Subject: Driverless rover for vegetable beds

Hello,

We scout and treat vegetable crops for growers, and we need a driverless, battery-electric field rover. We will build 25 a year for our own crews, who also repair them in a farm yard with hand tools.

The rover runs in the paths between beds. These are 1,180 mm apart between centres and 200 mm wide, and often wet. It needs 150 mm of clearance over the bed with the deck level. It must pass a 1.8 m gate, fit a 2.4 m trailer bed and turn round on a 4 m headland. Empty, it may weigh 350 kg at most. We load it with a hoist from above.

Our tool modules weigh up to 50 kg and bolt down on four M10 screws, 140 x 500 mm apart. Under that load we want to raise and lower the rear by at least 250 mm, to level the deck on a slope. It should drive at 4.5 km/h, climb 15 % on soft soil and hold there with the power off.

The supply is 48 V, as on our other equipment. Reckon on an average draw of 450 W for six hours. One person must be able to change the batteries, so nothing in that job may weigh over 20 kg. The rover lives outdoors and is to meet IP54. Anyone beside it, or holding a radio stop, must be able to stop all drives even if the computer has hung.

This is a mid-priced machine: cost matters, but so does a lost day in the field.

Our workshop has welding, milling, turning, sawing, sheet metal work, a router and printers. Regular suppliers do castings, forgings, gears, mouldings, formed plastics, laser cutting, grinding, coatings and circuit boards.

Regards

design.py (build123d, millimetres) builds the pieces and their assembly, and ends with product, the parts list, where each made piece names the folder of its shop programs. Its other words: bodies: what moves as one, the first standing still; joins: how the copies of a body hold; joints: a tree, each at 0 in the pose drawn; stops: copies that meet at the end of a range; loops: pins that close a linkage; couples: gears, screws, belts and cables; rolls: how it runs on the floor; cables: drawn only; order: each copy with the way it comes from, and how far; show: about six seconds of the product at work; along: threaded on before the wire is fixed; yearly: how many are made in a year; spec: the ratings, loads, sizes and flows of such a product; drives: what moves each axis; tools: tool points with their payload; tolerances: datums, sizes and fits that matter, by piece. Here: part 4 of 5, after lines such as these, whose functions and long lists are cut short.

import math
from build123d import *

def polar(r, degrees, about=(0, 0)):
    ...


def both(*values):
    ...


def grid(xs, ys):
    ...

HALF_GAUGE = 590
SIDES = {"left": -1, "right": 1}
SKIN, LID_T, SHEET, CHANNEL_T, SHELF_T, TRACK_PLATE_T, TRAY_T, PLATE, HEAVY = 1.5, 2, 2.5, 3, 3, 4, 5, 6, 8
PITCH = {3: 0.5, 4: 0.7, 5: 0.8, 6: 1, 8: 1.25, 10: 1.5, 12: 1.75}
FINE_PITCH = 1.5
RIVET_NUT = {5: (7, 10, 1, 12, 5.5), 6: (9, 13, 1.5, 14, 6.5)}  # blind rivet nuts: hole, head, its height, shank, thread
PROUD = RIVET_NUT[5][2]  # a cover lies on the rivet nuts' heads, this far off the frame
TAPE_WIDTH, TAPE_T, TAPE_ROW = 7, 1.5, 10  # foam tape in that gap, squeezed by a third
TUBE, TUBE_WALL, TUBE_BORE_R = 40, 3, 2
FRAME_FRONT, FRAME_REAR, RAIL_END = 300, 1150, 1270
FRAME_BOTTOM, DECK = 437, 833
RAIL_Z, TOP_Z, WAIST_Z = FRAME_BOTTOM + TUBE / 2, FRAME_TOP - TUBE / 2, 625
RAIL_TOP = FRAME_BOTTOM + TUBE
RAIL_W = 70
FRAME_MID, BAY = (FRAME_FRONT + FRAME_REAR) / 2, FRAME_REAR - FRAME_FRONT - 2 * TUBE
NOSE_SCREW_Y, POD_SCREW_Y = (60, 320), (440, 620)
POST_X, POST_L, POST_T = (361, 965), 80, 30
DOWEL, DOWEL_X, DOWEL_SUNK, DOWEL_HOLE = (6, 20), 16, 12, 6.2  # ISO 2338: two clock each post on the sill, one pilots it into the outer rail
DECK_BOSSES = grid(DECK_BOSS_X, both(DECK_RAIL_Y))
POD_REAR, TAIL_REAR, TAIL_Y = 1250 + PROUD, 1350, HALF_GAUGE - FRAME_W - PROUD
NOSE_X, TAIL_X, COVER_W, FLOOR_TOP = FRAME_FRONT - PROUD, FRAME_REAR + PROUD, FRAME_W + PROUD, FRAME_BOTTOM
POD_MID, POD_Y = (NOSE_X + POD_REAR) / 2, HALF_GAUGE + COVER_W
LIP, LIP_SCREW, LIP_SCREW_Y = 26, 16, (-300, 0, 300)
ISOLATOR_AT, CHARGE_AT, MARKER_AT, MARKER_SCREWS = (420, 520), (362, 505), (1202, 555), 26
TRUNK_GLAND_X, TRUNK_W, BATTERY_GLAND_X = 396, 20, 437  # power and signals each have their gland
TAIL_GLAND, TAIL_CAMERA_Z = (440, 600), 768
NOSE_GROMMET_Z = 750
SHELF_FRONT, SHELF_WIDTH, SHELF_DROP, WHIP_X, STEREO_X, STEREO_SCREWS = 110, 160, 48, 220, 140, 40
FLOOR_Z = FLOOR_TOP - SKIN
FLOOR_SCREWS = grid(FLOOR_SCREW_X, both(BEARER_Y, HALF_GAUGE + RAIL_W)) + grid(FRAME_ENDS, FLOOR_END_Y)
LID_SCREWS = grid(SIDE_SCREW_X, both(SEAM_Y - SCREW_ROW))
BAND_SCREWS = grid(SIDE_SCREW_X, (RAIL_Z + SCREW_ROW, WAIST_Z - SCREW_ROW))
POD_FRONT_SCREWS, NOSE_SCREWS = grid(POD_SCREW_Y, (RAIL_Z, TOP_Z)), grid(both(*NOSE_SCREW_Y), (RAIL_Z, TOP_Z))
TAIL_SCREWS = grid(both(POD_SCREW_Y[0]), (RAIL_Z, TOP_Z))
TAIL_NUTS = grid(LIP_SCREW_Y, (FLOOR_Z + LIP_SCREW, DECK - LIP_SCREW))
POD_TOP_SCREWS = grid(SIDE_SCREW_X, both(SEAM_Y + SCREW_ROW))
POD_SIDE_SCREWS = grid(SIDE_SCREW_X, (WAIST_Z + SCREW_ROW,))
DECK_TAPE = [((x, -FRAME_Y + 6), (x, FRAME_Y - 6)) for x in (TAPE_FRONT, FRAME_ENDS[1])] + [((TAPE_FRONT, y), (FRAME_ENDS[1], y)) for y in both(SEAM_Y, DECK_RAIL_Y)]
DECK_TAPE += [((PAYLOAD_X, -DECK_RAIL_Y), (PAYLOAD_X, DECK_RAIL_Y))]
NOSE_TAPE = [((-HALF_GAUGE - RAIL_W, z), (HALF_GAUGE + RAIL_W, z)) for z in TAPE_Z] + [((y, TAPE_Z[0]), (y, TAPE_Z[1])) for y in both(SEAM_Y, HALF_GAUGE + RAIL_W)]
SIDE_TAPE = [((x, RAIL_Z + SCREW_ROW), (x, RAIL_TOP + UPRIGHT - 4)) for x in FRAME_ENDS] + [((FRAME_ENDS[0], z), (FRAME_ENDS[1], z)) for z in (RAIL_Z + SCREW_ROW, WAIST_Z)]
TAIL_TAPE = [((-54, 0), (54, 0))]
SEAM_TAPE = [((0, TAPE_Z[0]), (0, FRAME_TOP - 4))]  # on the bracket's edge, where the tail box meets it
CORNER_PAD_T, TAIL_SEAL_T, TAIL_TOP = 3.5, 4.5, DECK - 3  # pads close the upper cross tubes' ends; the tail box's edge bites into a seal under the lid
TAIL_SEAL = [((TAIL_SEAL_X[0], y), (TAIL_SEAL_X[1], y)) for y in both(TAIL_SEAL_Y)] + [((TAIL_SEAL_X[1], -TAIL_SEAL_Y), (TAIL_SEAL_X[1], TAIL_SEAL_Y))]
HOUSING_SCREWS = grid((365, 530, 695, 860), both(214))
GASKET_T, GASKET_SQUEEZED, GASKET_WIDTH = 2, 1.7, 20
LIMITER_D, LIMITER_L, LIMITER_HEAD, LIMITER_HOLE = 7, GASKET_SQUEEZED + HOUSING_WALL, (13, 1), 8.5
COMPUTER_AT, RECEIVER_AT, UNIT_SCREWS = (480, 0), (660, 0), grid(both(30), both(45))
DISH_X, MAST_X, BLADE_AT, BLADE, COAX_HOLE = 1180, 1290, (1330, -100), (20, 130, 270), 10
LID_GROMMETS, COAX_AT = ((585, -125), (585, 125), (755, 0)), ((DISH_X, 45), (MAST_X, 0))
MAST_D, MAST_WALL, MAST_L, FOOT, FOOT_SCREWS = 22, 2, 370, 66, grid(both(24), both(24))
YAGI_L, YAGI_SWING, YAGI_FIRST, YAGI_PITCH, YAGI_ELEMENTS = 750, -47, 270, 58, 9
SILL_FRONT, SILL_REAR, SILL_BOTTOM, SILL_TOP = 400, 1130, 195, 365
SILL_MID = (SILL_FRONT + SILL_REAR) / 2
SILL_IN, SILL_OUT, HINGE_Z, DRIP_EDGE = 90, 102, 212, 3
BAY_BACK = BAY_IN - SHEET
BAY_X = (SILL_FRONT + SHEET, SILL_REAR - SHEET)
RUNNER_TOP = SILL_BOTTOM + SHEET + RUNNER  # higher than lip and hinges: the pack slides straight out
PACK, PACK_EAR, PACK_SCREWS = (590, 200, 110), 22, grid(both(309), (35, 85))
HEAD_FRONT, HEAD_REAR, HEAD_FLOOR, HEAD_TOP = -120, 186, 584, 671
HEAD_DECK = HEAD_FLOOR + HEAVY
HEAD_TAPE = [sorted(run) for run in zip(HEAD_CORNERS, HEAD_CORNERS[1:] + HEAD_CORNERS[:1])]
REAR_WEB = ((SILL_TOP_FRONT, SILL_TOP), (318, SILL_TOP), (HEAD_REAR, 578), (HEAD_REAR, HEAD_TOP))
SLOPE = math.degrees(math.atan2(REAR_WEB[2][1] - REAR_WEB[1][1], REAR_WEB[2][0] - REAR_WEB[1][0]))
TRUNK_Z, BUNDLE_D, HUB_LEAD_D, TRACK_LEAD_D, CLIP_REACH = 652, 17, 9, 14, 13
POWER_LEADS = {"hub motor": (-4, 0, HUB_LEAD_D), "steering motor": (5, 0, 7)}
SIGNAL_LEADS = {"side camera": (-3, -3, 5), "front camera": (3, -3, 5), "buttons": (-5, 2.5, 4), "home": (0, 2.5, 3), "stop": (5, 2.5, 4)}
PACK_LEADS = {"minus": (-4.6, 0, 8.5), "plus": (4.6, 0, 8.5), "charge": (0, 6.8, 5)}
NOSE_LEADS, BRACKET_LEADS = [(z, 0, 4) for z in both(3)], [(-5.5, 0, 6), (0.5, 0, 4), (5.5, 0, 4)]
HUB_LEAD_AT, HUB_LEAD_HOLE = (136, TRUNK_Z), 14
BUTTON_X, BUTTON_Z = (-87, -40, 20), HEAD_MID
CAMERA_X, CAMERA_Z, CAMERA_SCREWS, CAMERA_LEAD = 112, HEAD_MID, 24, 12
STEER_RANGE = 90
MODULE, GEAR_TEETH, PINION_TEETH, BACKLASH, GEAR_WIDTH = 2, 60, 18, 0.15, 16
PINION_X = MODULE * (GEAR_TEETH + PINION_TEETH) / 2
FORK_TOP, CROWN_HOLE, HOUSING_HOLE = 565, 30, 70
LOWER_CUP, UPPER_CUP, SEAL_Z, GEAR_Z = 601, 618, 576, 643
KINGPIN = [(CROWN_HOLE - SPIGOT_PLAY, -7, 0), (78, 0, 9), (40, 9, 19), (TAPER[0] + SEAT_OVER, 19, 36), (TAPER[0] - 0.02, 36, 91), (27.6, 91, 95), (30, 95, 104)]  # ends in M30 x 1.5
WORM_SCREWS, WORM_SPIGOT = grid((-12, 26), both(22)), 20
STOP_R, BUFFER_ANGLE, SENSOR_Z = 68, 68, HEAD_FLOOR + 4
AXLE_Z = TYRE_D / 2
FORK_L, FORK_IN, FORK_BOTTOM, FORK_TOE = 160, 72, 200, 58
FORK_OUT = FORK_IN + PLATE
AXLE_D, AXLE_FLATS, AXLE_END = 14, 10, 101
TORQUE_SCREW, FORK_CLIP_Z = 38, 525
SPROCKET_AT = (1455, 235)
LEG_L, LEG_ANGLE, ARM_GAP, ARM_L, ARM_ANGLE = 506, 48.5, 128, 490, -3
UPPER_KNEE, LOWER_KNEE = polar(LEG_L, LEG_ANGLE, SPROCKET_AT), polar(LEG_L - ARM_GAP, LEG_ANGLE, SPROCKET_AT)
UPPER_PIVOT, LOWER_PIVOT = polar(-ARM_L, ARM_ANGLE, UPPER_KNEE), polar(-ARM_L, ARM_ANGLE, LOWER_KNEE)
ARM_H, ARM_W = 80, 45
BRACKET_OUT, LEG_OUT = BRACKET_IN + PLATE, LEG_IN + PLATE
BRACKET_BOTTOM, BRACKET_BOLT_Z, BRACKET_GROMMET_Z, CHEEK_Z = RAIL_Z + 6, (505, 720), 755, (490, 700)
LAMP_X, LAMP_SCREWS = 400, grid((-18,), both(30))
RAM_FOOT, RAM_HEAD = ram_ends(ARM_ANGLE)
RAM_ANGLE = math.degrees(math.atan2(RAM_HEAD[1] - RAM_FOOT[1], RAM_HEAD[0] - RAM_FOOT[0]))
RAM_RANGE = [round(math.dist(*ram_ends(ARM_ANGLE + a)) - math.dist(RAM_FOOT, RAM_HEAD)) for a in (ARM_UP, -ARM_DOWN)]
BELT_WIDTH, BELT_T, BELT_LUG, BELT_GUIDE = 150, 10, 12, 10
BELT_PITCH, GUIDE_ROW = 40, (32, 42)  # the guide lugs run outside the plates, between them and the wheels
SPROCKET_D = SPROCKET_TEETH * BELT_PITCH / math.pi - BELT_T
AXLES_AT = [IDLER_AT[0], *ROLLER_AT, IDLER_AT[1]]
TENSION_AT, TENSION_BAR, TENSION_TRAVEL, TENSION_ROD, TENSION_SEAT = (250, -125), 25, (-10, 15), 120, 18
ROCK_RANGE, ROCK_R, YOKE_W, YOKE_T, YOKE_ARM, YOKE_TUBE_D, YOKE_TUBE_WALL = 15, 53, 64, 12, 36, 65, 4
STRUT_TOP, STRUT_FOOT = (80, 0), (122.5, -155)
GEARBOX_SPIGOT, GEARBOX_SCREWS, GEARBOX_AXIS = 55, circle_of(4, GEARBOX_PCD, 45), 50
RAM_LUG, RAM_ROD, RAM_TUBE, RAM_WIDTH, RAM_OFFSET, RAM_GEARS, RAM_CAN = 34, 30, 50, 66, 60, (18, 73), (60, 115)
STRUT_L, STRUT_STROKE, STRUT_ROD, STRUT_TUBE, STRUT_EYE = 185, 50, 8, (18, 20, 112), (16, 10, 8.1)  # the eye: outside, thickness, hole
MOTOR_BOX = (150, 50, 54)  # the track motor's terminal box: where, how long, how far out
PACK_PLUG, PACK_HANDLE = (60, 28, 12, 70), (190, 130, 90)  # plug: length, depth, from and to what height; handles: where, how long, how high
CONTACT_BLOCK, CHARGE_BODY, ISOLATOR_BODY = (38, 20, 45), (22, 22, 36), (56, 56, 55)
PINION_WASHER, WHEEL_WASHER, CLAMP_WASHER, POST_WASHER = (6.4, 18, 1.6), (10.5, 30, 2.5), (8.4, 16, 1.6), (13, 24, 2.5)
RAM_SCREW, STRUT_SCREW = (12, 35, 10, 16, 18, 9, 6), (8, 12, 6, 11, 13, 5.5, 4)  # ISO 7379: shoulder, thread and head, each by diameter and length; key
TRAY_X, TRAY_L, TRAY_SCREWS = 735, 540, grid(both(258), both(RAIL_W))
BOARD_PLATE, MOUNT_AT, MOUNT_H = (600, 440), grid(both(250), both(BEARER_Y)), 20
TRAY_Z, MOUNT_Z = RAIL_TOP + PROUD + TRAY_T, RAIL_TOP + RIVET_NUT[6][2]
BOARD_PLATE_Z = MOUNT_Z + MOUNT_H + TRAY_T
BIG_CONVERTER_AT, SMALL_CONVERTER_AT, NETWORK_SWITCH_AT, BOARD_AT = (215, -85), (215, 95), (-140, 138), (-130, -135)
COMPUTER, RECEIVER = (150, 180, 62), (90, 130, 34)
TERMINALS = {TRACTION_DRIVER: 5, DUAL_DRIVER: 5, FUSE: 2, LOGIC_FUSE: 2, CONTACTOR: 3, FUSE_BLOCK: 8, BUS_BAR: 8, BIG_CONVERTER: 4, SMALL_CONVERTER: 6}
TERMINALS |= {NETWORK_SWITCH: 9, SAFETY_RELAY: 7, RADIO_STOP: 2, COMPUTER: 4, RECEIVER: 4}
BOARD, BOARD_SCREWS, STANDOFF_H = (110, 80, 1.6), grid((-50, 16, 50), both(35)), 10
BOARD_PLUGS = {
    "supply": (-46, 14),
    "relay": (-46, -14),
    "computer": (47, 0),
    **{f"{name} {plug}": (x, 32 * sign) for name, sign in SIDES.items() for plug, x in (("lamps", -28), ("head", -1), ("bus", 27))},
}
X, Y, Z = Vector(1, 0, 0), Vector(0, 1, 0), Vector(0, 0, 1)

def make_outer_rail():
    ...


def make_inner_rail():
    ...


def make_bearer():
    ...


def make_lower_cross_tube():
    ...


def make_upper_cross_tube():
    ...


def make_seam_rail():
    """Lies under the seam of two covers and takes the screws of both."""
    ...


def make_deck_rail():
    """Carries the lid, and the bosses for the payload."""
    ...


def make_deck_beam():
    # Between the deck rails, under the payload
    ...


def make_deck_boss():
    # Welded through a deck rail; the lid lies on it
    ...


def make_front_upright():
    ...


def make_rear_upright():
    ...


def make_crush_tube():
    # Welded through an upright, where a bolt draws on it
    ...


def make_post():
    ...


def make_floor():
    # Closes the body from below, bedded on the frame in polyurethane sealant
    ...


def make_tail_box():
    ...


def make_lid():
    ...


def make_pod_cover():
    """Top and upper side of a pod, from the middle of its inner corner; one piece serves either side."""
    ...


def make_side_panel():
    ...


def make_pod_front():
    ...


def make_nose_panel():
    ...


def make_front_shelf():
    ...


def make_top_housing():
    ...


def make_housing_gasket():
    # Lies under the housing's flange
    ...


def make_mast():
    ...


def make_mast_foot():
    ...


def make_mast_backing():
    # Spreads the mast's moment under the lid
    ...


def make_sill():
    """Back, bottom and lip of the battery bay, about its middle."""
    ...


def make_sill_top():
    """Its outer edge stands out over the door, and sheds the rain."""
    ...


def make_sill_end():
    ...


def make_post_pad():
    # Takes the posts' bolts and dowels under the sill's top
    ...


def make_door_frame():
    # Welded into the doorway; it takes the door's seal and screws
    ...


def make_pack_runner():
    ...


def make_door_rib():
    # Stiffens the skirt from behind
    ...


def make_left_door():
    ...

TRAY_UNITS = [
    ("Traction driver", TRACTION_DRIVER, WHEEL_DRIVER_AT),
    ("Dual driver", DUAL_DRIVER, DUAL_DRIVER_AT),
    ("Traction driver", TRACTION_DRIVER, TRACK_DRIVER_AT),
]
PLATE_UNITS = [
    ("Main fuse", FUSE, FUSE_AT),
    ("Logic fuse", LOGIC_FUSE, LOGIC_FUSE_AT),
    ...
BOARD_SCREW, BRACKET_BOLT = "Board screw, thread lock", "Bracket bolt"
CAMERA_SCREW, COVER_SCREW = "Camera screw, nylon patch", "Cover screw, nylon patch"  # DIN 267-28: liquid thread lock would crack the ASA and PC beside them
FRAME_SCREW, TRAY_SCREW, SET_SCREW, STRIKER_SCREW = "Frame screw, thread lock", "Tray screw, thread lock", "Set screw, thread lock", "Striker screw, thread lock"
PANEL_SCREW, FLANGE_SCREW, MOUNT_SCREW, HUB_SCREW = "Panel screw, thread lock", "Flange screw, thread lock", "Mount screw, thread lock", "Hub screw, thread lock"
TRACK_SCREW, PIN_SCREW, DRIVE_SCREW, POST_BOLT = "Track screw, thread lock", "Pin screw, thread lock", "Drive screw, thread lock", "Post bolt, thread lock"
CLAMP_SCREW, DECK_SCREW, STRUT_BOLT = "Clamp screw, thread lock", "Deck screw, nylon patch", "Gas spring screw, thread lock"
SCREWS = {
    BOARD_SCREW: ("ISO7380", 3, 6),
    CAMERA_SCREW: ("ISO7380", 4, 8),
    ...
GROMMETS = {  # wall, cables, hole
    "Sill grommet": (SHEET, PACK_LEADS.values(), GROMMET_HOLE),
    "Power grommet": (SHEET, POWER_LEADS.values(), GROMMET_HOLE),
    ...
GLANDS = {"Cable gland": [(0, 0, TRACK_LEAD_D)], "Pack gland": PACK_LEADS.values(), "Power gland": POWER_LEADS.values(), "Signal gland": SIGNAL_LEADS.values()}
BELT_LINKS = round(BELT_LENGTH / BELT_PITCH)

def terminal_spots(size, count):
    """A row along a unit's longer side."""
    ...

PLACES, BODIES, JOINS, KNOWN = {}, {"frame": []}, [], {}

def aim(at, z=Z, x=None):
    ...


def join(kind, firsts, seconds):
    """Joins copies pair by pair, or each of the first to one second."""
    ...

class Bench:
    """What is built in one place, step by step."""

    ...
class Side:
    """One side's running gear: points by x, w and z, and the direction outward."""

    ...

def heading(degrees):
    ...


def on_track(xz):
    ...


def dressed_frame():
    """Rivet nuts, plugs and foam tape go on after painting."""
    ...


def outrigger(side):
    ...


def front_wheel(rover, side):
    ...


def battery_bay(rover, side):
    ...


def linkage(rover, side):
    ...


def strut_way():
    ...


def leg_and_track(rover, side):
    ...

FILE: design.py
def driver_tray(rover, side):
    bench, origin = Bench(side.of("driver tray")), side(TRAY_X, 0, TRAY_Z)
    bench.put("Driver tray", [Pos(origin - Z * TRAY_T)])
    bench.units(TRAY_UNITS, origin)
    rover.take(bench, path=[[0, 0, 15], list(side.out * 200)])
    for w in both(RAIL_W):
        rover.screw(TRAY_SCREW, [origin + X * x + side.out * w for x, y in TRAY_SCREWS if y > 0], Z, then=side.out * 60 if w > 0 else Z * 340)


def electronics(rover):
    bench, origin = Bench("electronics plate"), Vector(FRAME_MID, 0, BOARD_PLATE_Z)
    bench.put("Electronics plate", [Pos(origin)])
    bench.units(PLATE_UNITS, origin)
    posts = [origin + Vector(BOARD_AT) + Vector(p) for p in BOARD_SCREWS]
    bench.put("Board standoff", [Pos(p) for p in posts], Z, 10)
    bench.put("Control board", [Pos(origin + Vector(*BOARD_AT, STANDOFF_H))], Z, 10)
    bench.screw(BOARD_SCREW, [p + Z * (STANDOFF_H + BOARD[2]) for p in posts], Z)
    rover.put("Rubber mount", [Pos(FRAME_MID + x, y, MOUNT_Z) for x, y in MOUNT_AT], Z, 22)
    rover.take(bench, path=[[0, 0, 30], [-50, 0, 0], [0, 0, 400]])
    rover.screw(MOUNT_SCREW, [origin + Vector(p) for p in MOUNT_AT], Z)


def tail(rover):
    bench = Bench("tail box")
    box = bench.put("Tail box", [Pos()])
    bench.clinch_nuts([(TAIL_REAR - SKIN, y, z) for y, z in TAIL_NUTS], -X, box)
    bench.gland("Cable gland", [(TAIL_X + SKIN, y, TAIL_GLAND[1]) for y in both(TAIL_GLAND[0])], X)
    bench.camera(Vector(TAIL_REAR, 0, TAIL_CAMERA_Z), X, SKIN)
    rover.take(bench, path=[[0, 0, 26], [240, 0, 0]])
    join("glue", box, KNOWN["floor"])  # a bead of the same sealant
    rover.screw(FRAME_SCREW, [(TAIL_X + SKIN, y, z) for y, z in TAIL_SCREWS], X)
    rover.screw(PANEL_SCREW, [(TAIL_REAR + SKIN, y, FLOOR_Z + LIP_SCREW) for y in LIP_SCREW_Y], X)


def side_covers(rover, side):
    bench, out, face = Bench(side.of("side panel")), side.out, COVER_W + SKIN
    bench.put("Side panel", [side.flat((0, 0), COVER_W + SKIN / 2)])
    bench.put("Isolator", [aim(side.at(ISOLATOR_AT, COVER_W), out, X)], -out, 40)
    bench.put("Isolator bezel", [aim(side.at(ISOLATOR_AT, face), out, X)], out, 40)
    bench.device("Charge socket cap", "Charge socket", side.at(CHARGE_AT, face), out)
    bench.put("Side marker", [aim(side.at(MARKER_AT, face), out, X)], out, 10)
    bench.screw(CAMERA_SCREW, [side.at(MARKER_AT, COVER_W) + Z * dz for dz in both(MARKER_SCREWS)], -out)
    rover.take(bench, out, 70)
    rover.put("Pod cover", [aim(side(POD_MID, COVER_W, DECK), Z, X * side.sign)], (out + Z).normalized(), 60)
    rover.screw(FRAME_SCREW, [side.at(p, face) for p in BAND_SCREWS + POD_SIDE_SCREWS], out)
    rover.screw(FRAME_SCREW, [(x, y, DECK + SKIN) for x, y in POD_TOP_SCREWS if y * side.sign > 0], Z)


def nose(rover):
    face = NOSE_X - SKIN
    wall = rover.put("Nose panel", [aim((face + SKIN / 2, 0, 0), X, Y)], -X, 20)
    rover.grommet("Panel grommet", [(face, 0, NOSE_GROMMET_Z)], -X, wall, Z)
    shelf = Bench("front shelf")
    shelf.put("Front shelf", [Pos(0, 0, DECK)])
    shelf.put("Whip antenna", [Pos(WHIP_X, 0, DECK)], Z, 14)
    shelf.put("Antenna nut", [aim((WHIP_X, 0, DECK - SHELF_T), -Z)], -Z, 12)
    shelf.put("Stereo camera", [Pos(STEREO_X, 0, DECK)], Z, 10)
    shelf.screw(CAMERA_SCREW, [(STEREO_X, y, DECK - SHELF_T) for y in both(STEREO_SCREWS)], -Z)
    rover.take(shelf, -X, 20)
    through_shelf = grid(both(NOSE_SCREW_Y[0]), (TOP_Z,))
    rover.screw(TRAY_SCREW, [(face - SHELF_T, y, z) for y, z in through_shelf], -X, then=-X * 500)
    rover.screw(FRAME_SCREW, [(face, *p) for p in NOSE_SCREWS if p not in through_shelf], -X, then=-X * 500)

def deck(rover):
    bench, mast, top = Bench("lid"), Bench("mast weldment"), DECK + LID_T
    lid = bench.put("Lid", [Pos(0, 0, DECK)])
    bench.clinch_nuts([(*p, DECK) for p in HOUSING_SCREWS], -Z, lid)
    bench.grommet("Lid grommet", [(*p, top) for p in LID_GROMMETS], Z, lid)
    bench.grommet("Coax grommet", [(*p, top) for p in COAX_AT], Z, lid)
    foot = mast.put("Mast foot", [Pos(MAST_X, 0, top)])
    join("weld", mast.put("Mast", [Pos(MAST_X, 0, top)], Z, 12), foot)
    bench.take(mast, Z, 10)
    bench.put("Mast backing", [Pos(MAST_X, 0, DECK)], -Z, 10)
    bench.screw(PANEL_SCREW, [(MAST_X + x, y, DECK - SHELF_T) for x, y in FOOT_SCREWS], -Z)
    for piece, at in (("Computer", COMPUTER_AT), ("Receiver", RECEIVER_AT)):
        bench.put(piece, [Pos(*at, top)], Z, 10)
    bench.screw(PANEL_SCREW, [(at[0] + x, at[1] + y, DECK) for at in (COMPUTER_AT, RECEIVER_AT) for x, y in UNIT_SCREWS], -Z)
    bench.put("Blade antenna", [Pos(*BLADE_AT, top)], Z, 14)
    bench.put("Antenna nut", [aim((*BLADE_AT, DECK), -Z)], -Z, 12)
    bench.put("Satellite antenna", [Pos(DISH_X, 0, top)], Z, 10)
    bench.put("Antenna bolt", [aim((DISH_X, 0, DECK), -Z)], -Z, 22)
    yagi = Pos(MAST_X, 0, top + MAST_L) * Rot(0, 0, YAGI_SWING)
    back = Vector(polar(-1, YAGI_SWING))
    bench.put("Yagi antenna", [yagi], Z, 40)
    bench.put(SET_SCREW, [yagi * aim((-MAST_D / 2 - 6, 0, -18), -X)], back, 10)
    join("glue", bench.put("Tail seal", [Pos(0, 0, DECK - TAIL_SEAL_T)], path=[[-4, 0, 0], [0, 0, -30]]), lid)
    rover.take(bench, Z, 40)
    rover.screw(FRAME_SCREW, [(*p, top) for p in LID_SCREWS], Z)
    rover.screw(PANEL_SCREW, [(TAIL_REAR + LID_T, y, DECK - LIP_SCREW) for y in LIP_SCREW_Y], X)
    rover.screw(DECK_SCREW, [(*p, top) for p in DECK_BOSSES], Z)


def top_housing(rover):
    """Last of all, once computer and receiver are plugged in."""
    top = DECK + LID_T
    rover.put("Housing gasket", [Pos(0, 0, top)], Z, 80)
    rover.put("Top housing", [Pos(0, 0, top + GASKET_SQUEEZED)], Z, 120)
    rover.put("Compression limiter", [Pos(*p, top) for p in HOUSING_SCREWS], Z, 8)
    rover.screw(COVER_SCREW, [(*p, top + LIMITER_L + LIMITER_HEAD[1]) for p in HOUSING_SCREWS], Z)


def build():
    rover, floor = Bench("rover"), Bench("floor with glands")
    rover.take(dressed_frame())
    KNOWN["floor"] = floor.put("Floor", [Pos(0, 0, FLOOR_Z)])
    for side in BOTH_SIDES:
        for piece, x, w in (("Power gland", TRUNK_GLAND_X, -TRUNK_W), ("Signal gland", TRUNK_GLAND_X, TRUNK_W), ("Pack gland", BATTERY_GLAND_X, 0)):
            floor.gland(piece, [side(x, w, FLOOR_TOP)], Z, side.out)
    rover.take(floor, -Z, 50)
    outer, _, _, lower, *_ = KNOWN["tubes"]
    join("glue", outer + lower, KNOWN["floor"])
    rover.screw(PANEL_SCREW, [(*p, FLOOR_Z) for p in FLOOR_SCREWS], -Z)
    tail(rover)
    rover.put("Pod front", [aim((NOSE_X - SKIN / 2, 0, 0), X * s, Y * s) for s in (-1, 1)], -X, 20)
    rover.screw(FRAME_SCREW, [(NOSE_X - SKIN, s * y, z) for y, z in POD_FRONT_SCREWS for s in (-1, 1)], -X)
    for side in BOTH_SIDES:
        rover.take(outrigger(side), -Z, 260)
        for w in both(RAIL_W):
            seats, onward = [side(x, w, FRAME_BOTTOM + TUBE_WALL) for x in POST_X], side.out * 60 if w > 0 else Z * 380
            rover.put("Post washer", [Pos(p) for p in seats], path=[list(Z * (TUBE + 10)), list(onward)])
            rover.screw(POST_BOLT, [p + Z * POST_WASHER[2] for p in seats], Z, then=onward)
        battery_bay(rover, side)
        front_wheel(rover, side)
        linkage(rover, side)
        leg_and_track(rover, side)
        driver_tray(rover, side)
    electronics(rover)
    nose(rover)
    deck(rover)  # its leads are plugged through the open flanks
    for side in BOTH_SIDES:
        side_covers(rover, side)
    top_housing(rover)
    return rover.steps


BOTH_SIDES = [Side(name) for name in SIDES]
ORDER = build()



BLACK, RED, ORANGE, DATA = "black rubber", "red rubber", "orange rubber", "grey rubber"
BEND = 3.5  # a cable's bend radius, in diameters
CABLES = []


def rounded(radius, *route):
    """Runs from corner to corner in round bends; a body's name says what carries the points after it."""
    body, corners = "frame", []
    for entry in route:
        if isinstance(entry, str):
            body = entry
        else:
            corners.append((body, Vector(entry)))
    ways = [(b - a).normalized() for (_, a), (_, b) in zip(corners, corners[1:])]
    through = [(*corners[0], ways[0])]
    for (body, p), a, b in zip(corners[1:], ways, ways[1:]):
        half = math.radians(a.get_angle(b)) / 2
        if half < 0.03:
            through.append((body, p, (a + b).normalized()))
            continue
        reach, middle = radius * math.tan(half), p + (b - a).normalized() * (radius * (1 / math.cos(half) - 1))
        through += [(body, p - a * reach, a), (body, middle, (a + b).normalized()), (body, p + b * reach, b)]
    return through + [(*corners[-1], ways[-1])]


def lay(d, finish, through):
    CABLES.append({"d": d, "finish": finish, "through": [[body, [round(v, 2) for v in p], [round(v, 3) for v in way]] for body, p, way in through]})


def cable(d, finish, *route):
    lay(d, finish, rounded(BEND * d, *route))


def level(point, z):
    return Vector(point.X, point.Y, z)


def jumper(d, finish, start, end, z, *via):
    """Up from one terminal, along at the height z, and down to another."""
    cable(d, finish, start, level(start, z), *[(*p, z) for p in via], level(end, z), end)


def terminals(size, at, origin, sign=1):
    """The tops of a unit's terminals."""
    return [origin + Vector(at) + Vector(x, sign * y, size[2]) for x, y in terminal_spots(size, TERMINALS[size])]


PLATE_TOP, LID_TOP = Vector(FRAME_MID, 0, BOARD_PLATE_Z), Vector(0, 0, DECK + LID_T)
FUSE_ON, LOGIC_FUSE_ON, *CONTACTORS_ON, PLUS, MINUS, RAIL_24, RAIL_12, PORTS, RELAY_ON, RADIO_ON = (terminals(size, at, PLATE_TOP) for _, size, at in PLATE_UNITS)
MAIN_D = PACK_LEADS["plus"][2]
COMPUTER_ON, RECEIVER_ON = terminals(COMPUTER, COMPUTER_AT, LID_TOP), terminals(RECEIVER, RECEIVER_AT, LID_TOP)
PLUG = {name: PLATE_TOP + Vector(BOARD_AT) + Vector(*at, STANDOFF_H + BOARD[2]) for name, at in BOARD_PLUGS.items()}


def down_the_outrigger(side, name, from_head, z, end, *via):
    """One lead of a bundle: out of the head, down in the clips, up through the floor, and along at the height z to its terminal.
    from_head gives its way in the head, for the w and z of its hole in the grommet."""
    (u, v, d), w = (POWER_LEADS | SIGNAL_LEADS)[name], -TRUNK_W if name in POWER_LEADS else TRUNK_W
    on_slope = lambda s: side.at(polar(PROUD + BUNDLE_D / 2 + 1.5, SLOPE - 90, polar(s, SLOPE, REAR_WEB[1])), w)
    foot = on_slope((TRUNK_GLAND_X - on_slope(0).X) / math.cos(math.radians(SLOPE)))
    bundle = rounded(46, side(HEAD_REAR - 6, w, TRUNK_Z), side(HEAD_REAR + 89, w, TRUNK_Z), on_slope(215), foot, level(foot, RAIL_TOP))
    own = [(body, p + side.out * u + way.cross(side.out) * v, way) for body, p, way in bundle]
    first, last = own[0][1], own[-1][1]
    inward = [level(last, z) - side.out * 200] if name in SIGNAL_LEADS else []
    onward = rounded(BEND * d, last, level(last, z), *inward, *[(*p, z) for p in via], level(end, z), end)
    lay(d, BLACK, rounded(BEND * d, *from_head(w + u, first.Z), first) + own[1:-1] + onward)


def head_cables(side, wheel, dual):
    """In the head the signal leads lie along the outer wall, below the gears, and rise behind the motor."""
    k, (wide, high, _) = (side.sign + 1) // 2, CONTACT_BLOCK
    start_x, reset_x, stop_x = BUTTON_X
    behind = lambda x, lane, low, w, z, turn_x=None: [side(x, lane, low), side(x, lane, z), side(turn_x or x, w, z)]
    clip, (lead_x, lead_z) = side(CLIP_REACH, -FORK_OUT - HUB_LEAD_D / 2 - 1.5, 0), HUB_LEAD_AT
    up_the_fork = [side(0, -AXLE_END, AXLE_Z), side(0, -AXLE_END - 36, AXLE_Z), side(0, -AXLE_END - 36, AXLE_Z + 60), level(clip, 400), level(clip, FORK_CLIP_Z), level(clip, 566)]
    steering_loop = [side.of("fork"), *up_the_fork, level(clip, 566) - side.out * 130, "frame", side(lead_x, -215, lead_z), side(lead_x, -SILL_IN, lead_z)]
    down_the_outrigger(side, "hub motor", lambda w, z: [*steering_loop, side(lead_x, w, z)], 596, wheel[3])
    down_the_outrigger(side, "steering motor", lambda w, z: [side(PINION_X + 36, 0, 628), side(128, 0, 628), side(166, w, z)], 607, dual[4])
    camera = [side(CAMERA_X, SILL_IN, CAMERA_Z), side(CAMERA_X, 72, CAMERA_Z)]
    down_the_outrigger(side, "side camera", lambda w, z: [*camera, side(130, 68, z), side(150, w, z)], 668, PORTS[4 + 2 * k])
    camera = [side(HEAD_FRONT, 0, CAMERA_Z), side(-100, 0, CAMERA_Z), side(-100, 35, 598), side(-100, 82, 598)]
    down_the_outrigger(side, "front camera", lambda w, z: camera + behind(142, 82, 598, w, z, 162), 675, PORTS[5 + 2 * k])
    cable(3, BLACK, side(start_x + wide / 2, 60, BUTTON_Z), side(reset_x - wide / 2, 60, BUTTON_Z))
    buttons = [side(reset_x, 68, BUTTON_Z - high / 2), side(reset_x, 68, 603), side(0, 76, 603)]
    down_the_outrigger(side, "buttons", lambda w, z: buttons + behind(151, 76, 603, w, z), 629, PLUG[side.of("head")] - X * 2.5)
    sensor = [side(-STOP_R, 4.5, 624), side(-STOP_R, 20, 624), side(-STOP_R, 40, 596), side(-60, 76, 596)]
    down_the_outrigger(side, "home", lambda w, z: sensor + behind(158, 76, 596, w, z), 635, PLUG[side.of("head")] + X * 2.5)
    down_the_outrigger(side, "stop", lambda w, z: [side(stop_x + wide / 2, 68, 621), *behind(165, 68, 621, w, z)], 654, RELAY_ON[3 + k])


def pack_cables(side):
    """The left pack is the lower of the two in series."""
    (knob_x, knob_z), knob_back, left = ISOLATOR_AT, COVER_W - ISOLATOR_BODY[2], BOTH_SIDES[0]
    output = lambda of: of(knob_x - 5, knob_back, knob_z)

    def from_pack(name, high, top):
        (u, v, _), plug_w, z = PACK_LEADS[name], PACK[1] + PACK_PLUG[1] / 2 - BAY_BACK, RUNNER_TOP + high
        riser = side(BATTERY_GLAND_X, u, z) + Z.cross(side.out) * v
        return [side(SILL_MID - PACK_PLUG[0] / 2, plug_w, z), side(riser.X, plug_w, z), riser, level(riser, top)]

    stud_z = knob_z + 18
    cable(MAIN_D, RED, *from_pack("plus", 36, stud_z), side(BATTERY_GLAND_X, knob_back, stud_z))
    minus = [*from_pack("minus", 22, stud_z), side(BATTERY_GLAND_X, -110, stud_z)]
    if side is left:
        cable(MAIN_D, BLACK, *minus, (BATTERY_GLAND_X, -300, stud_z), (MINUS[0].X - 30, -300, 570), level(MINUS[0], 570), MINUS[0])
    else:
        cable(MAIN_D, ORANGE, *minus, (BATTERY_GLAND_X, 380, 500), (400, 280, 500), (400, -380, 500), output(left) + Y * 150, output(left))
        cable(MAIN_D, RED, output(side), (knob_x - 5, 260, knob_z), (knob_x - 5, 120, 575), level(FUSE_ON[0], 575), FUSE_ON[0])
    socket = side(CHARGE_AT[0], 65, CHARGE_AT[1] + CHARGE_BODY[1] / 2)
    cable(PACK_LEADS["charge"][2], BLACK, *from_pack("charge", 56, 570), side(knob_x + 5, 55, 570), level(socket, 570), socket)


def side_cables(side):
    wheel, dual, track = (terminals(size, at, side(TRAY_X, 0, TRAY_Z), side.sign) for _, size, at in TRAY_UNITS)
    k, out, inside = (side.sign + 1) // 2, side.out, side.sign * 300
    head_cables(side, wheel, dual)
    pack_cables(side)

    # Drivers: supply and bus
    for n, driver in enumerate((wheel, track)):
        jumper(6, RED, PLUS[2 + 2 * n + k], driver[0], 580 + 14 * n, (PLUS[2 + 2 * n + k].X, inside))
        jumper(6, BLACK, MINUS[2 + 2 * n + k], driver[1], 587 + 14 * n, (MINUS[2 + 2 * n + k].X, inside))
    jumper(7, ORANGE, RAIL_24[2 + k], dual[0], 610, (RAIL_24[2 + k].X, side.sign * 380))
    jumper(4, DATA, PLUG[side.of("bus")], wheel[2], 616, (PLUG[side.of("bus")].X, side.sign * 340))
    jumper(4, DATA, wheel[2] + X * 4, dual[2] - X * 3, 550)
    jumper(4, DATA, dual[2] + X * 3, track[2], 550)

    # The track motor's cable hangs in a loop that follows the lift
    gland = Vector(TAIL_X, side.sign * TAIL_GLAND[0], TAIL_GLAND[1])
    box = side.at(SPROCKET_AT, -LEG_OUT - GEARBOX_AXIS) + heading(LEG_ANGLE) * MOTOR_BOX[0] + heading(LEG_ANGLE + 90) * MOTOR_BOX[2]
    loop = [gland + X * 95, gland + Vector(110, 0, -320), side.of("leg"), box + Vector(-150, 0, -60), box + heading(LEG_ANGLE + 90) * 100, box]
    cable(TRACK_LEAD_D, BLACK, track[3], level(track[3], gland.Z), level(track[3], gland.Z) + X * 100, gland - X * 100, gland - X * 12, gland + X * 20, *loop)

    # Through the bracket: actuator, tail lamp and side marker
    eye = lambda x, lead: side(x, 0, BRACKET_GROMMET_Z + BRACKET_LEADS[lead][0])
    gears = side.at(RAM_FOOT, 16) + heading(RAM_ANGLE) * RAM_GEARS[0] - heading(RAM_ANGLE + 90) * 50
    to_ram = [eye(1200, 0), side(1200, 24, 680), side(1220, 16, 615), side.of("actuator"), gears - heading(RAM_ANGLE) * 35, gears]
    cable(6, BLACK, dual[3], level(dual[3], 680), eye(1050, 0), eye(FRAME_REAR, 0), *to_ram)
    on_arm = lambda x, w, z: side.at(UPPER_PIVOT, w) + heading(ARM_ANGLE) * x + heading(ARM_ANGLE + 90) * z
    to_lamp = [eye(1215, 1), side.of("upper arm"), on_arm(-50, -37, 26), on_arm(300, -37, 26), on_arm(LAMP_X, 0, 22), on_arm(LAMP_X, 0, ARM_H / 2)]
    to_marker = [eye(1185, 2), eye(MARKER_AT[0], 2) + out * 76, side.at(MARKER_AT, 76), side.at(MARKER_AT, COVER_W + SKIN)]
    for dx, lead, onward in ((-2.5, 1, to_lamp), (2.5, 2, to_marker)):
        plug, z = PLUG[side.of("lamps")] + X * dx, 636 + 5 * lead
        cable(4, BLACK, plug, level(plug, z), (plug.X, inside - dx, z), eye(1000, lead), eye(FRAME_REAR, lead), *onward)


def middle_cables():
    first, second = CONTACTORS_ON
    jumper(MAIN_D, RED, FUSE_ON[1] - Y * 3, first[2], 612)
    jumper(MAIN_D, RED, first[0], second[0], 612, *[(p.X - 62, p.Y) for p in (first[0], second[0])])
    jumper(MAIN_D, RED, second[2], PLUS[0], 612)
    jumper(MAIN_D, RED, FUSE_ON[1] + Y * 3, LOGIC_FUSE_ON[0], 570)
    jumper(4, RED, LOGIC_FUSE_ON[1], RAIL_12[0], 556, (LOGIC_FUSE_ON[1].X + 30, 56))
    jumper(4, BLACK, MINUS[6], RAIL_12[1], 562)
    jumper(5, RED, PLUS[6], RAIL_24[0], 570)
    jumper(5, BLACK, MINUS[7], RAIL_24[1], 574)
    jumper(5, ORANGE, RAIL_12[2], PLUG["supply"], 624, (PLUG["supply"].X, RAIL_12[2].Y))
    jumper(4, ORANGE, RAIL_12[3], PORTS[3], 556)

    # The safety relay: contactors, board, radio stop and supply
    for k, contactor in enumerate(CONTACTORS_ON[::-1]):
        jumper(4, BLACK, RELAY_ON[k], contactor[1], 596 + 5 * k)
    jumper(4, DATA, RELAY_ON[2], PLUG["relay"], 606, (RELAY_ON[2].X - 30, PLUG["relay"].Y - 40))
    jumper(4, BLACK, RELAY_ON[5], RADIO_ON[1], 630)
    jumper(4, ORANGE, RELAY_ON[6], RAIL_12[5], 635)
    low, high = (NOSE_GROMMET_Z + z for z, *_ in NOSE_LEADS)
    cable(4, BLACK, (WHIP_X, 0, DECK - 10), (WHIP_X, 0, high), (FRAME_FRONT + 100, 0, high), level(RADIO_ON[0], high), RADIO_ON[0])

    # Up through the lid, to the computer and the receiver; a loop in the leads from below lets the lid be lifted aside
    def to_deck(d, finish, lead_in, grommet, offset, end, z):
        eye = Vector(LID_GROMMETS[grommet]) + Vector(offset)
        cable(d, finish, *lead_in, level(eye, Vector(lead_in[-1]).Z), level(eye, z), level(end, z), end)

    rising = lambda p, z: [p, level(p, z)]
    looped = lambda p, z, y: [*rising(p, z), (1060, y, z), (1060, 1.4 * y, z)]
    to_deck(5, ORANGE, looped(RAIL_12[4], 725, 200), 1, (4, 0), COMPUTER_ON[3], 925)
    to_deck(4, DATA, looped(PORTS[0], 700, 150), 1, (-4, 0), COMPUTER_ON[2], 935)
    to_deck(4, DATA, looped(PLUG["computer"], 700, -150), 0, (0, 0), COMPUTER_ON[0], 925)
    jumper(4, DATA, COMPUTER_ON[1], RECEIVER_ON[0], 918)
    to_deck(4, BLACK, rising(LID_TOP + Vector(*BLADE_AT, -10), 775), 2, (0, -4.5), RECEIVER_ON[1], 896)
    to_deck(4, BLACK, rising(LID_TOP + Vector(MAST_X, 0, MAST_L), 780), 2, (4.5, 0), RECEIVER_ON[2], 902)
    to_deck(4, BLACK, rising(LID_TOP + Vector(*COAX_AT[0], 21), 775), 2, (0, 4.5), RECEIVER_ON[3], 896)
    cable(4, DATA, (STEREO_X, 0, DECK), (STEREO_X, 0, low), (FRAME_FRONT + 100, 0, low), level(PORTS[1], low), PORTS[1])
    cable(4, DATA, (TAIL_REAR, 0, TAIL_CAMERA_Z), (FRAME_REAR - 100, 0, TAIL_CAMERA_Z), level(PORTS[2], 735), PORTS[2])


for rover_side in BOTH_SIDES:
    side_cables(rover_side)
middle_cables()

# ---------------------------------------------------------------- pieces

STEEL, STRONG, ALU_SHEET, ALU_BAR = "mild steel S235", "structural steel S355", "aluminium 5052-H32", "aluminium 6061-T6"
BLUE, WHITE, CREAM, DARK, GREY, NAVY = "#27338c paint", "#dfe2e6 paint", "#ddd3bf paint", "#221f20 paint", "#858a93 paint", "#23214f paint"


def made(material, finish, *names):
    return {name: {"folder": name.lower().replace(" ", "_"), "material": material, "finish": finish} for name in names}


def sold(name, material, finish, grams, *threads):
    return {"bought": name, "material": material, "finish": finish, "grams": grams, **({"threads": [t for group in threads for t in group]} if threads else {})}


def tape_length(runs):
    return sum(math.dist(*run) + TAPE_WIDTH for run in runs)


def foam_tape(length, t=TAPE_T):
    return sold(f"self-adhesive EPDM foam tape {TAPE_WIDTH} x {t}, {length:.0f} long", "foam", "black rubber", round(0.0013 * t * length, 1))


def bores(leads):
    return " + ".join(f"{d:g}" for *_, d in leads)


def tapped(d, spots, z0, z1, pitch=None):
    return [{"male": False, "d": d, "pitch": pitch or PITCH[d], "from": [*p, z0], "to": [*p, z1]} for p in spots]


def threaded(d, z0, z1, pitch=None):
    return [{"male": True, "d": d, "pitch": pitch or PITCH[d], "from": [0, 0, z0], "to": [0, 0, z1]}]


AXIS = [(0, 0)]
HUB_MOTOR = "geared hub motor 48 V 500 W in a 10 inch rim, 35 N m, 60 rpm, no freewheel, Hall sensors and encoder"
STEERING_MOTOR = "brushless worm gear motor 24 V 80 W, 100:1, 12 N m, 30 rpm, self-locking, absolute encoder"
TRACK_MOTOR = "brushless bevel gear motor 48 V 750 W, 18:1, 40 N m, 167 rpm, hollow shaft 25, encoder, spring brake 4 N m"
ACTUATOR = "electric linear actuator 24 V, 10000 N, 5 mm/s, 7.5 A, stroke 100, slots 8.2, end switches and potentiometer, IP66"
GAS_SPRING = f"gas spring with eyes 8/18, stroke {STRUT_STROKE}, length {STRUT_L}, 700 N, damped both ways"
SEALED_6004 = "sealed ball bearing 6004-2RS C3, 20 x 42 x 12"  # C3 clearance, as both rings are pressed
SEALED_6205 = "sealed ball bearing 6205-2RS, 25 x 52 x 15"
TAPER_BEARING, TAIL_LAMP = "taper roller bearing 32006, 30 x 55 x 17", "LED tail lamp 12 V 2 W with bracket"
PANEL_THREAD, PANEL_NUT = threaded(22, 0, -13, FINE_PITCH), tapped(22, AXIS, 0, 13, FINE_PITCH)

PIECES = {
    **made(STEEL, CREAM, "Outer rail", "Inner rail", "Bearer", "Lower cross tube", "Upper cross tube", "Seam rail", "Front upright", "Rear upright", "Crush tube"),
    **made(STEEL, CREAM, "Deck rail", "Deck beam", "Deck boss"),
    **made(ALU_BAR, CREAM, "Post"),
    **made(ALU_SHEET, WHITE, "Lid", "Pod cover", "Mast backing"),
    **made(STRONG, WHITE, "Front shelf"),
    **made(STEEL, WHITE, "Mast", "Mast foot"),
    **made(ALU_SHEET, DARK, "Floor", "Side panel", "Nose panel"),
    **made(ALU_SHEET, BLUE, "Tail box", "Pod front"),
    **made("ASA", "white plastic", "Top housing"),
    **made("rubber EPDM", "black rubber", "Housing gasket"),
    **made(STEEL, BLUE, "Sill", "Sill top", "Sill end", "Post pad", "Door frame", "Pack runner", "Door rib", "Left door", "Right door", "Front web", "Rear web"),
    **made(STRONG, BLUE, "Inner cheek", "Outer cheek", "Head plate"),
    **made(STRONG, GREY, "Head wall", "Head rim"),
    **made(ALU_SHEET, GREY, "Head lid"),
    **made("alloy steel 42CrMo4", "blackened steel", "Kingpin", "Steering pinion"),
    **made("steel C45", "blackened steel", "Steering gear"),
    **made("steel C45", "zinc steel", "Sprocket", "Sprocket hub", "Pivot pin", "Knee pin", "Track axle", "Sprocket shaft", "Shaft sleeve", "Strut pin"),
    **made(ALU_BAR, "aluminium", "Kingpin housing", "Axle housing", "Tension housing", "Bearing holder", "Leg spacer", "Track spacer", "Tension block"),
    **made(STRONG, GREY, "Fork leg", "Fork crown", "Fork gusset", "Torque arm", "Outer leg", "Inner leg", "Yoke", "Yoke tube", "Yoke pin", "Stop pin", "Shaft cap"),
    **made(STRONG, GREY, "Bracket plate", "Bracket cheek", "Upper arm", "Lower arm", "Arm tab"),
    **made(STEEL, GREY, "Pivot tube", "Knee tube", "Pin cap", "Arm guard", "Upper guard strip", "Lower guard strip"),
    **made(STEEL, "#33363b paint", "Knee cap"),
    **made(STRONG, NAVY, "Track plate"),
    **made("acetal (POM)", "#c4c1ba plastic", "Idler", "Roller"),
    **made(ALU_SHEET, "aluminium", "Driver tray", "Electronics plate"),
    **made("FR4", "green", "Control board"),
    **{name: {"bought": f"{standard} M{d}x{length}", "finish": "stainless steel" if d < 6 else "zinc steel"} for name, (standard, d, length) in SCREWS.items()},
    SET_SCREW: {"bought": "ISO4026 M6x6", "finish": "stainless steel"},
    "Bracket nut": {"bought": "ISO7040 M10"},
    "Actuator pin nut": {"bought": "ISO7040 M10"},
    "Tension nut": {"bought": "ISO4032 M10"},
    "Clamp washer": {"bought": "ISO7089 M8"},
    "Post washer": {"bought": "ISO7089 M12"},
    "Axle nut": {"bought": "ISO10511 M14x1.5"},
    "Tension rod": {"bought": f"ROD M10x{TENSION_ROD}"},
    "Dowel": {"bought": f"ISO2338 {DOWEL[0]}x{DOWEL[1]}"},
    "Clinch nut": {"bought": "CLINCH M5"},
    "Large clinch nut": {"bought": "CLINCH M6"},
    **{
        name: sold(f"blind rivet nut M{d}, flat head, sheet 0.5-3, steel", "steel", "zinc steel", grams, tapped(d, AXIS, RIVET_NUT[d][4] - RIVET_NUT[d][3], -RIVET_NUT[d][3]))
        for name, d, grams in (("Rivet nut", 5, 2), ("Large rivet nut", 6, 4))
    },
    "Compression limiter": sold(f"headed compression limiter M5, {LIMITER_D} x {LIMITER_L:g}", "stainless steel", "stainless steel", 1.5),
    **{
        f"{name} tape": foam_tape(tape_length(runs))
        for name, runs in (("Deck", DECK_TAPE), ("Nose", NOSE_TAPE), ("Side", SIDE_TAPE), ("Tail", TAIL_TAPE), ("Seam", SEAM_TAPE), ("Head", HEAD_TAPE))
    },
    "Door tape": foam_tape(2 * (BAY_X[1] - BAY_X[0] + SILL_TOP - HINGE_Z)),
    "Tail seal": foam_tape(tape_length(TAIL_SEAL), TAIL_SEAL_T),
    "Corner pad": sold(f"self-adhesive EPDM foam pad {TUBE} x {TUBE} x {CORNER_PAD_T}", "foam", "black rubber", 1),
    "Wheel bearing outer ring": sold(SEALED_6004, "bearing steel 100Cr6", "ground steel", 48),
    "Wheel bearing inner ring": sold(SEALED_6004, "bearing steel 100Cr6", "ground steel", 21),
    "Shaft bearing outer ring": sold(SEALED_6205, "bearing steel 100Cr6", "ground steel", 90),
    "Shaft bearing inner ring": sold(SEALED_6205, "bearing steel 100Cr6", "ground steel", 40),
    "Taper bearing cup": sold(TAPER_BEARING, "bearing steel 100Cr6", "ground steel", 56),
    "Taper bearing cone": sold(TAPER_BEARING, "bearing steel 100Cr6", "ground steel", 114),
    "Kingpin seal": sold("rotary shaft seal 40 x 62 x 7, type AS, nbr", "rubber NBR", "black rubber", 16),
    "Gear seal": sold("rotary shaft seal 42 x 55 x 7, type AS, nbr", "rubber NBR", "black rubber", 10),
    "Kingpin nut": sold("self-locking slotted nut KM6, M30 x 1.5", "steel", "zinc steel", 43, tapped(30, AXIS, 0, 7, FINE_PITCH)),
    "Short key": sold("parallel key DIN6885 A 8 x 7 x 20", "steel C45", "bright steel", 8),
    "Long key": sold("parallel key DIN6885 A 8 x 7 x 32", "steel C45", "bright steel", 13),
    "Wheel key": sold("parallel key DIN6885 A 6 x 6 x 14", "stainless steel", "stainless steel", 3.6),
    "Pivot bush": sold("flanged plain bush 20 x 23 x 16.5, flange 30, plastic", "filled pa6 with solid lubricant", "dark grey plastic", 3),
    **{
        name: sold(f"shoulder screw ISO7379 {d} x {length}, M{thread}", "steel", "zinc steel", grams, threaded(thread, -length, -length - thread_l))
        for name, (d, length, thread, thread_l, *_), grams in (("Actuator pin", RAM_SCREW, 57), (STRUT_BOLT, STRUT_SCREW, 12))
    },
    "Pinion washer": sold("large washer ISO7093 M6, 18 x 1.6", "steel", "zinc steel", 3),
    "Wheel washer": sold("large washer ISO7093 M10, 30 x 2.5", "steel", "zinc steel", 12),
    "Board standoff": sold("hexagon standoff M3 x 10, male-female", "steel", "zinc steel", 2, threaded(3, 0, -6), tapped(3, AXIS, STANDOFF_H, 3)),
    "Steering buffer": sold("polyurethane buffer sleeve 22 x 15 for a 16 pin, 90 Shore A", "rubber", "black rubber", 3.5),
    "Rubber mount": sold("rubber buffer mount 25 x 20 M6, stud and tapped hole", "rubber", "black rubber", 28, threaded(6, 0, -18), tapped(6, AXIS, MOUNT_H, MOUNT_H - 9)),
    **{
        name: sold(f"split rubber grommet for a {hole} mm hole, {t} mm panel, bored {bores(leads)}", "rubber EPDM", "black rubber", 3)
        for name, (t, leads, hole) in GROMMETS.items()
    },
    "Tube plug": sold("ribbed end plug for 40 x 40 tube", "LDPE", "light grey plastic", 9),
    **{name: sold(f"cable gland M25 x 1.5 with insert bored {bores(leads)}, nylon, IP68", "pa6", "black plastic", 20, threaded(25, 0, -9, FINE_PITCH)) for name, leads in GLANDS.items()},
    "Gland nut": sold("hex lock nut M25x1.5, nylon", "pa6", "black plastic", 3, tapped(25, AXIS, 0, 5, FINE_PITCH)),
    "Sensor nut": sold("hex lock nut M12x1", "brass", "chrome", 2, tapped(12, AXIS, 0, 2.5, 1)),
    "Antenna nut": sold("hex lock nut M16x1.5", "stainless steel", "stainless steel", 3, tapped(16, AXIS, 0, 2.8, FINE_PITCH)),
    "Antenna bolt": sold("hexagon bolt 5/8-11 x 3/4", "stainless steel", "stainless steel", 64, threaded(15.9, 0, -19, 2.31)),
    "Harness clip": sold(f"twin clip for two {BUNDLE_D} mm bundles, nylon", "pa6", "white plastic", 5),
    "Lead clip": sold(f"P-clip {HUB_LEAD_D} mm, nylon", "pa6", "black plastic", 1),
    "Hinge pin": sold("weld-on bullet hinge 14 x 80, pin half", "mild steel S235", "bright steel", 52),
    "Hinge socket": sold("weld-on bullet hinge 14 x 80, lift-off half", "mild steel S235", "bright steel", 34),
    "Tyre": sold("tubeless block tread tyre 120/90-10", "rubber", "black rubber", 3400),
    "Hub motor stator": sold(HUB_MOTOR, "steel", "zinc steel", 2600, threaded(AXLE_D, FORK_IN, AXLE_END, FINE_PITCH), threaded(AXLE_D, -FORK_IN, -AXLE_END, FINE_PITCH)),
    "Hub motor wheel": sold(HUB_MOTOR, "aluminium", "#a9adb5 paint", 3600),
    "Steering motor": sold(STEERING_MOTOR, "aluminium", "black paint", 1350, tapped(6, WORM_SCREWS, 0, 13)),
    "Steering motor shaft": sold(STEERING_MOTOR, "steel", "bright steel", 100, tapped(6, AXIS, GEAR_Z - HEAD_DECK + GEAR_WIDTH - 0.5, GEAR_Z - HEAD_DECK - 2)),
    "Track motor": sold(TRACK_MOTOR, "aluminium", "black paint", 6600, tapped(8, GEARBOX_SCREWS, 0, 14)),
    "Track motor output": sold(TRACK_MOTOR, "steel", "bright steel", 900),
    "Lift actuator": sold(ACTUATOR, "aluminium", "black paint", 3200),
    "Lift actuator rod": sold(ACTUATOR, "stainless steel", "chrome", 800),
    "Gas spring tube": sold(GAS_SPRING, "mild steel S235", "black paint", 90),
    "Gas spring rod": sold(GAS_SPRING, "stainless steel", "chrome", 50),
    "Track belt": sold(f"rubber track belt {BELT_WIDTH} x {BELT_PITCH} pitch x {BELT_LINKS} links, corded, steel cross bars", "rubber", "black rubber", 4600),
    "Battery": sold("battery pack LiFePO4 24 V 80 Ah for use in series, IP67, with protection board, thermistor, 100 A and 15 A fuses, plug and handles", "aluminium", "black paint", 18700),
    "Camera": sold("pan and tilt network camera, PoE 5 W, IP66", "ASA", "white plastic", 380, tapped(4, grid((0,), both(CAMERA_SCREWS)), 0, 9)),
    "Stereo camera": sold("stereo depth camera, PoE 5 W, IP65", "aluminium", "light grey paint", 260, tapped(4, grid((0,), both(STEREO_SCREWS)), 0, 8)),
    "Stop button": sold("emergency stop button 22 mm, 40 mm head, twist release", "pa6", "red plastic", 28, PANEL_THREAD),
    "Start button": sold("push button head 22 mm, flush, green", "pa6", "#1d4a3a plastic", 16, PANEL_THREAD),
    "Reset button": sold("push button head 22 mm, flush, blue", "pa6", "#2c2f55 plastic", 16, PANEL_THREAD),
    "Contact block": sold("switch contact block 1 NO + 1 NC, 10 A, with 22 mm ring nut", "pa6", "grey plastic", 32, PANEL_NUT),
    "Stop contacts": sold("switch contact block 2 NC, positive opening, 10 A, with 22 mm ring nut", "pa6", "grey plastic", 32, PANEL_NUT),
    "Isolator": sold("battery isolator switch 48 V 100 A, with key", "pa6", "light grey plastic", 200, threaded(22, 14, 0, FINE_PITCH)),
    "Isolator bezel": sold("ring nut M22 x 1.5 with 50 mm bezel", "pa6", "light grey plastic", 18, tapped(22, AXIS, 0, 11, FINE_PITCH)),
    "Charge socket cap": sold("sealed socket front with cap for a 22 mm hole", "pa6", "light grey plastic", 14, PANEL_THREAD),
    "Charge socket": sold("charging socket 2 poles 29 V 15 A", "pa6", "black plastic", 30, PANEL_NUT),
    "Home sensor": sold("inductive proximity sensor M12 x 1, 12 V PNP, 4 mm", "brass", "chrome", 25, threaded(12, -13, 32, 1)),
    "Side marker": sold("LED side marker lamp 12 V 1 W", "PC", "#c9862e plastic", 30, tapped(4, grid((0,), both(MARKER_SCREWS)), 0, 9)),
    "Lamp housing": sold(TAIL_LAMP, "pa6", "#4b5566 plastic", 70),
    "Amber lamp lens": sold(TAIL_LAMP, "PC", "#f08a1c plastic", 14),
    "Red lamp lens": sold(TAIL_LAMP, "PC", "#c8142d plastic", 14),
    "Whip antenna": sold("radio stop antenna 868 MHz, glass fibre, M16 stud", "PC", "white plastic", 160, threaded(16, 0, -10, FINE_PITCH)),
    "Blade antenna": sold("mobile network blade antenna, M16 stud", "ASA", "white plastic", 280, threaded(16, 0, -10, FINE_PITCH)),
    "Satellite antenna": sold("GNSS survey antenna, 5/8-11 mount", "ASA", "white plastic", 380, tapped(15.9, AXIS, 0, 18, 2.31)),
    "Yagi antenna": sold("Yagi antenna 2.4 GHz with mast socket", "aluminium", "white paint", 340, [{"male": False, "d": 6, "pitch": 1, "from": [-16, 0, -18], "to": [-11, 0, -18]}]),
    "Traction driver": sold("brushless motor driver 48 V 50 A, CAN, with brake output", "aluminium", "aluminium", 650),
    "Dual driver": sold("two-channel driver for brushless and brushed motors, 24 V 2 x 12 A, CAN", "aluminium", "aluminium", 340),
    "Main fuse": sold("fuse 58 V 100 A in its holder", "pa6", "black plastic", 90),
    "Logic fuse": sold("fuse 58 V 10 A in its holder", "pa6", "black plastic", 30),
    "Contactor": sold("contactor 48 V 200 A with precharge and mirror contact, coil 12 V 0.5 A", "pa6", "black plastic", 420),
    "Safety relay": sold("two-channel safety relay 12 V for three stop inputs, with cross-fault check, feedback loop and reset, PL d", "pa6", "#e0c020 plastic", 260),
    "Radio stop": sold("radio stop receiver 868 MHz 12 V, two safety contacts that open when the link is lost, PL d", "aluminium", "dark grey paint", 300),
    "Fuse block": sold("covered fuse block 58 V 150 A, 8 terminals, with two fuses of 40 A, two of 25 A and one of 15 A", "pa6", "black plastic", 240),
    "Bus bar": sold("covered bus bar 150 A, 8 terminals", "pa6", "black plastic", 170),
    "Drive converter": sold("DC-DC converter 48 V to 24 V, 480 W", "aluminium", "aluminium", 900),
    "Logic converter": sold("DC-DC converter 48 V to 12 V, 150 W, fused", "aluminium", "aluminium", 380),
    "Network switch": sold("network switch, 8 ports with PoE, 12 V supply", "aluminium", "dark grey paint", 420),

    "Computer": sold("fanless vision computer 12 V 30 W with CAN", "aluminium", "black paint", 1400, tapped(5, UNIT_SCREWS, 0, 11)),
    "Receiver": sold("RTK satellite receiver with IMU and radios, 12 V 5 W", "aluminium", "dark grey paint", 350, tapped(5, UNIT_SCREWS, 0, 11)),
}
PIECES["Kingpin"]["threads"] = threaded(30, KINGPIN[-1][2], KINGPIN[-1][1], FINE_PITCH)


def hinge(side, name, on, moves, at, axis=Y, **more):
    return {"name": side.of(name), "type": "hinge", "on": on if on == "frame" else side.of(on), "moves": side.of(moves), "at": list(at), "axis": list(axis), **more}


def joints(side):
    ram = {"name": side.of("lift"), "type": "slide", "on": side.of("actuator"), "moves": side.of("rod"), "at": list(side.at(RAM_FOOT)), "axis": list(heading(RAM_ANGLE)), "range": RAM_RANGE}
    strut = {"name": side.of("gas spring stroke"), "type": "slide", "on": side.of("gas spring"), "moves": side.of("gas spring rod"), "at": list(side.at(on_track(STRUT_FOOT))), "axis": list(strut_way())}
    strut["range"] = [round(length - math.dist(STRUT_TOP, STRUT_FOOT)) for length in (STRUT_L - STRUT_STROKE, STRUT_L)]
    return [
        hinge(side, "steer", "frame", "fork", side(0, 0, FORK_TOP), Z, range=both(STEER_RANGE)),
        hinge(side, "pinion", "frame", "pinion", side(PINION_X, 0, GEAR_Z), Z),
        hinge(side, "wheel", "fork", "wheel", side(0, 0, AXLE_Z), -Y),
        hinge(side, "lower arm", "frame", "lower arm", side.at(LOWER_PIVOT)),
        hinge(side, "upper arm", "frame", "upper arm", side.at(UPPER_PIVOT)),
        hinge(side, "knee", "lower arm", "leg", side.at(LOWER_KNEE)),
        hinge(side, "actuator foot", "upper arm", "actuator", side.at(RAM_FOOT)),
        ram,
        hinge(side, "rock", "leg", "track", side.at(SPROCKET_AT), range=both(ROCK_RANGE), holds_by="load", after={side.of("lift"): RAM_RANGE[0]}),
        hinge(side, "gas spring eye", "leg", "gas spring", side.at(on_track(STRUT_TOP))),
        strut,
        hinge(side, "sprocket", "leg", "sprocket", side.at(SPROCKET_AT), -Y),
        *[hinge(side, f"axle {k + 1}", "track", f"axle {k + 1}", side.at(on_track(at)), -Y) for k, at in enumerate(AXLES_AT)],
    ]


def loops(side):
    return [
        {"between": [side.of("upper arm"), side.of("leg")], "at": list(side.at(UPPER_KNEE)), "axis": list(Y)},
        {"between": [side.of("rod"), side.of("lower arm")], "at": list(side.at(RAM_HEAD)), "axis": list(Y)},
        {"between": [side.of("gas spring rod"), side.of("track")], "at": list(side.at(on_track(STRUT_FOOT))), "axis": list(Y)},
    ]


def couples(side):
    belt, sprocket = KNOWN[side.of("belt")][0], KNOWN[side.of("sprocket")]
    return [
        {"follows": side.of("pinion"), "drive": side.of("steer"), "ratio": -GEAR_TEETH / PINION_TEETH, "between": KNOWN[side.of("gears")]},
        *[{"follows": side.of(f"axle {k + 1}"), "drive": side.of("sprocket"), "between": sprocket + KNOWN[side.of(f"axle {k + 1}")], "belt": belt} for k in range(len(AXLES_AT))],
    ]


def drives(side):
    return [
        {"joint": side.of("steer"), "by": KNOWN[side.of("steering motor")], "rated": 38, "peak": 60, "speed": 54},
        {"joint": side.of("wheel"), "by": KNOWN[side.of("hub motor")], "rated": 35, "peak": 70, "speed": 360},
        {"joint": side.of("lift"), "by": KNOWN[side.of("actuator")], "rated": 10000, "peak": 10000, "speed": 5},
        {"joint": side.of("sprocket"), "by": KNOWN[side.of("track motor")], "rated": 40, "peak": 80, "speed": 1000, "brake": True},
    ]


def stops(side):
    return [{"joint": side.of("rock"), "at": a, "between": KNOWN[side.of("track plate"), -1] + KNOWN[side.of("rock pins")][:1]} for a in both(ROCK_RANGE)]


def per_side(listing):
    return [entry for side in BOTH_SIDES for entry in listing(side)]


def move(seconds, **values):
    pairs = {name: v if isinstance(v, tuple) else (v, v) for name, v in values.items()}
    return {"move": {side.of(name): v[k] for name, v in pairs.items() for k, side in enumerate(BOTH_SIDES)}, "seconds": seconds}


def drive(seconds, to):
    """Wheels and tracks run at one speed."""
    step = move(seconds, sprocket=round(360 * to / (math.pi * (SPROCKET_D + BELT_T))))
    step["move"]["roll"] = to
    return step


def turn_to(inner):
    """The outer wheel's angle at which both front axles meet on the line through the sprockets."""
    return round(math.degrees(math.atan2(SPROCKET_AT[0], SPROCKET_AT[0] / math.tan(math.radians(inner)) + 2 * HALF_GAUGE)))


def seats(bore, *zs):
    """Bearing seats are drawn at the middle of their band, and fine bored to IT7."""
    return {"general": "ISO 2768-mK", "features": [{"at": [bore / 2, 0, z], "size": "JS7", "ra": 1.6} for z in zs]}


def copies(piece, shape):
    return [at * shape for at in PLACES[piece]]


if __name__ == "__main__":
    assembly = Compound(
        children=[
            *copies("Outer rail", make_outer_rail()),  # Outer rail
            *copies("Inner rail", make_inner_rail()),  # Inner rail
            *copies("Bearer", make_bearer()),  # Bearer
            *copies("Lower cross tube", make_lower_cross_tube()),  # Lower cross tube
            *copies("Upper cross tube", make_upper_cross_tube()),  # Upper cross tube
            *copies("Seam rail", make_seam_rail()),  # Seam rail
            *copies("Deck rail", make_deck_rail()),  # Deck rail
            *copies("Deck beam", make_deck_beam()),  # Deck beam
            *copies("Deck boss", make_deck_boss()),  # Deck boss
            *copies("Front upright", make_front_upright()),  # Front upright
            *copies("Rear upright", make_rear_upright()),  # Rear upright
            *copies("Crush tube", make_crush_tube()),  # Crush tube
            *copies("Post", make_post()),  # Post
            *copies("Lid", make_lid()),  # Lid
            *copies("Pod cover", make_pod_cover()),  # Pod cover
            *copies("Mast backing", make_mast_backing()),  # Mast backing
            *copies("Front shelf", make_front_shelf()),  # Front shelf
            *copies("Mast", make_mast()),  # Mast
            *copies("Mast foot", make_mast_foot()),  # Mast foot
            *copies("Floor", make_floor()),  # Floor
            *copies("Side panel", make_side_panel()),  # Side panel
            *copies("Nose panel", make_nose_panel()),  # Nose panel
            *copies("Tail box", make_tail_box()),  # Tail box
            *copies("Pod front", make_pod_front()),  # Pod front
            *copies("Top housing", make_top_housing()),  # Top housing
            *copies("Housing gasket", make_housing_gasket()),  # Housing gasket
            *copies("Sill", make_sill()),  # Sill
            *copies("Sill top", make_sill_top()),  # Sill top
            *copies("Sill end", make_sill_end()),  # Sill end
            *copies("Post pad", make_post_pad()),  # Post pad
            *copies("Door frame", make_door_frame()),  # Door frame
            *copies("Pack runner", make_pack_runner()),  # Pack runner
            *copies("Door rib", make_door_rib()),  # Door rib
            *copies("Left door", make_left_door()),  # Left door
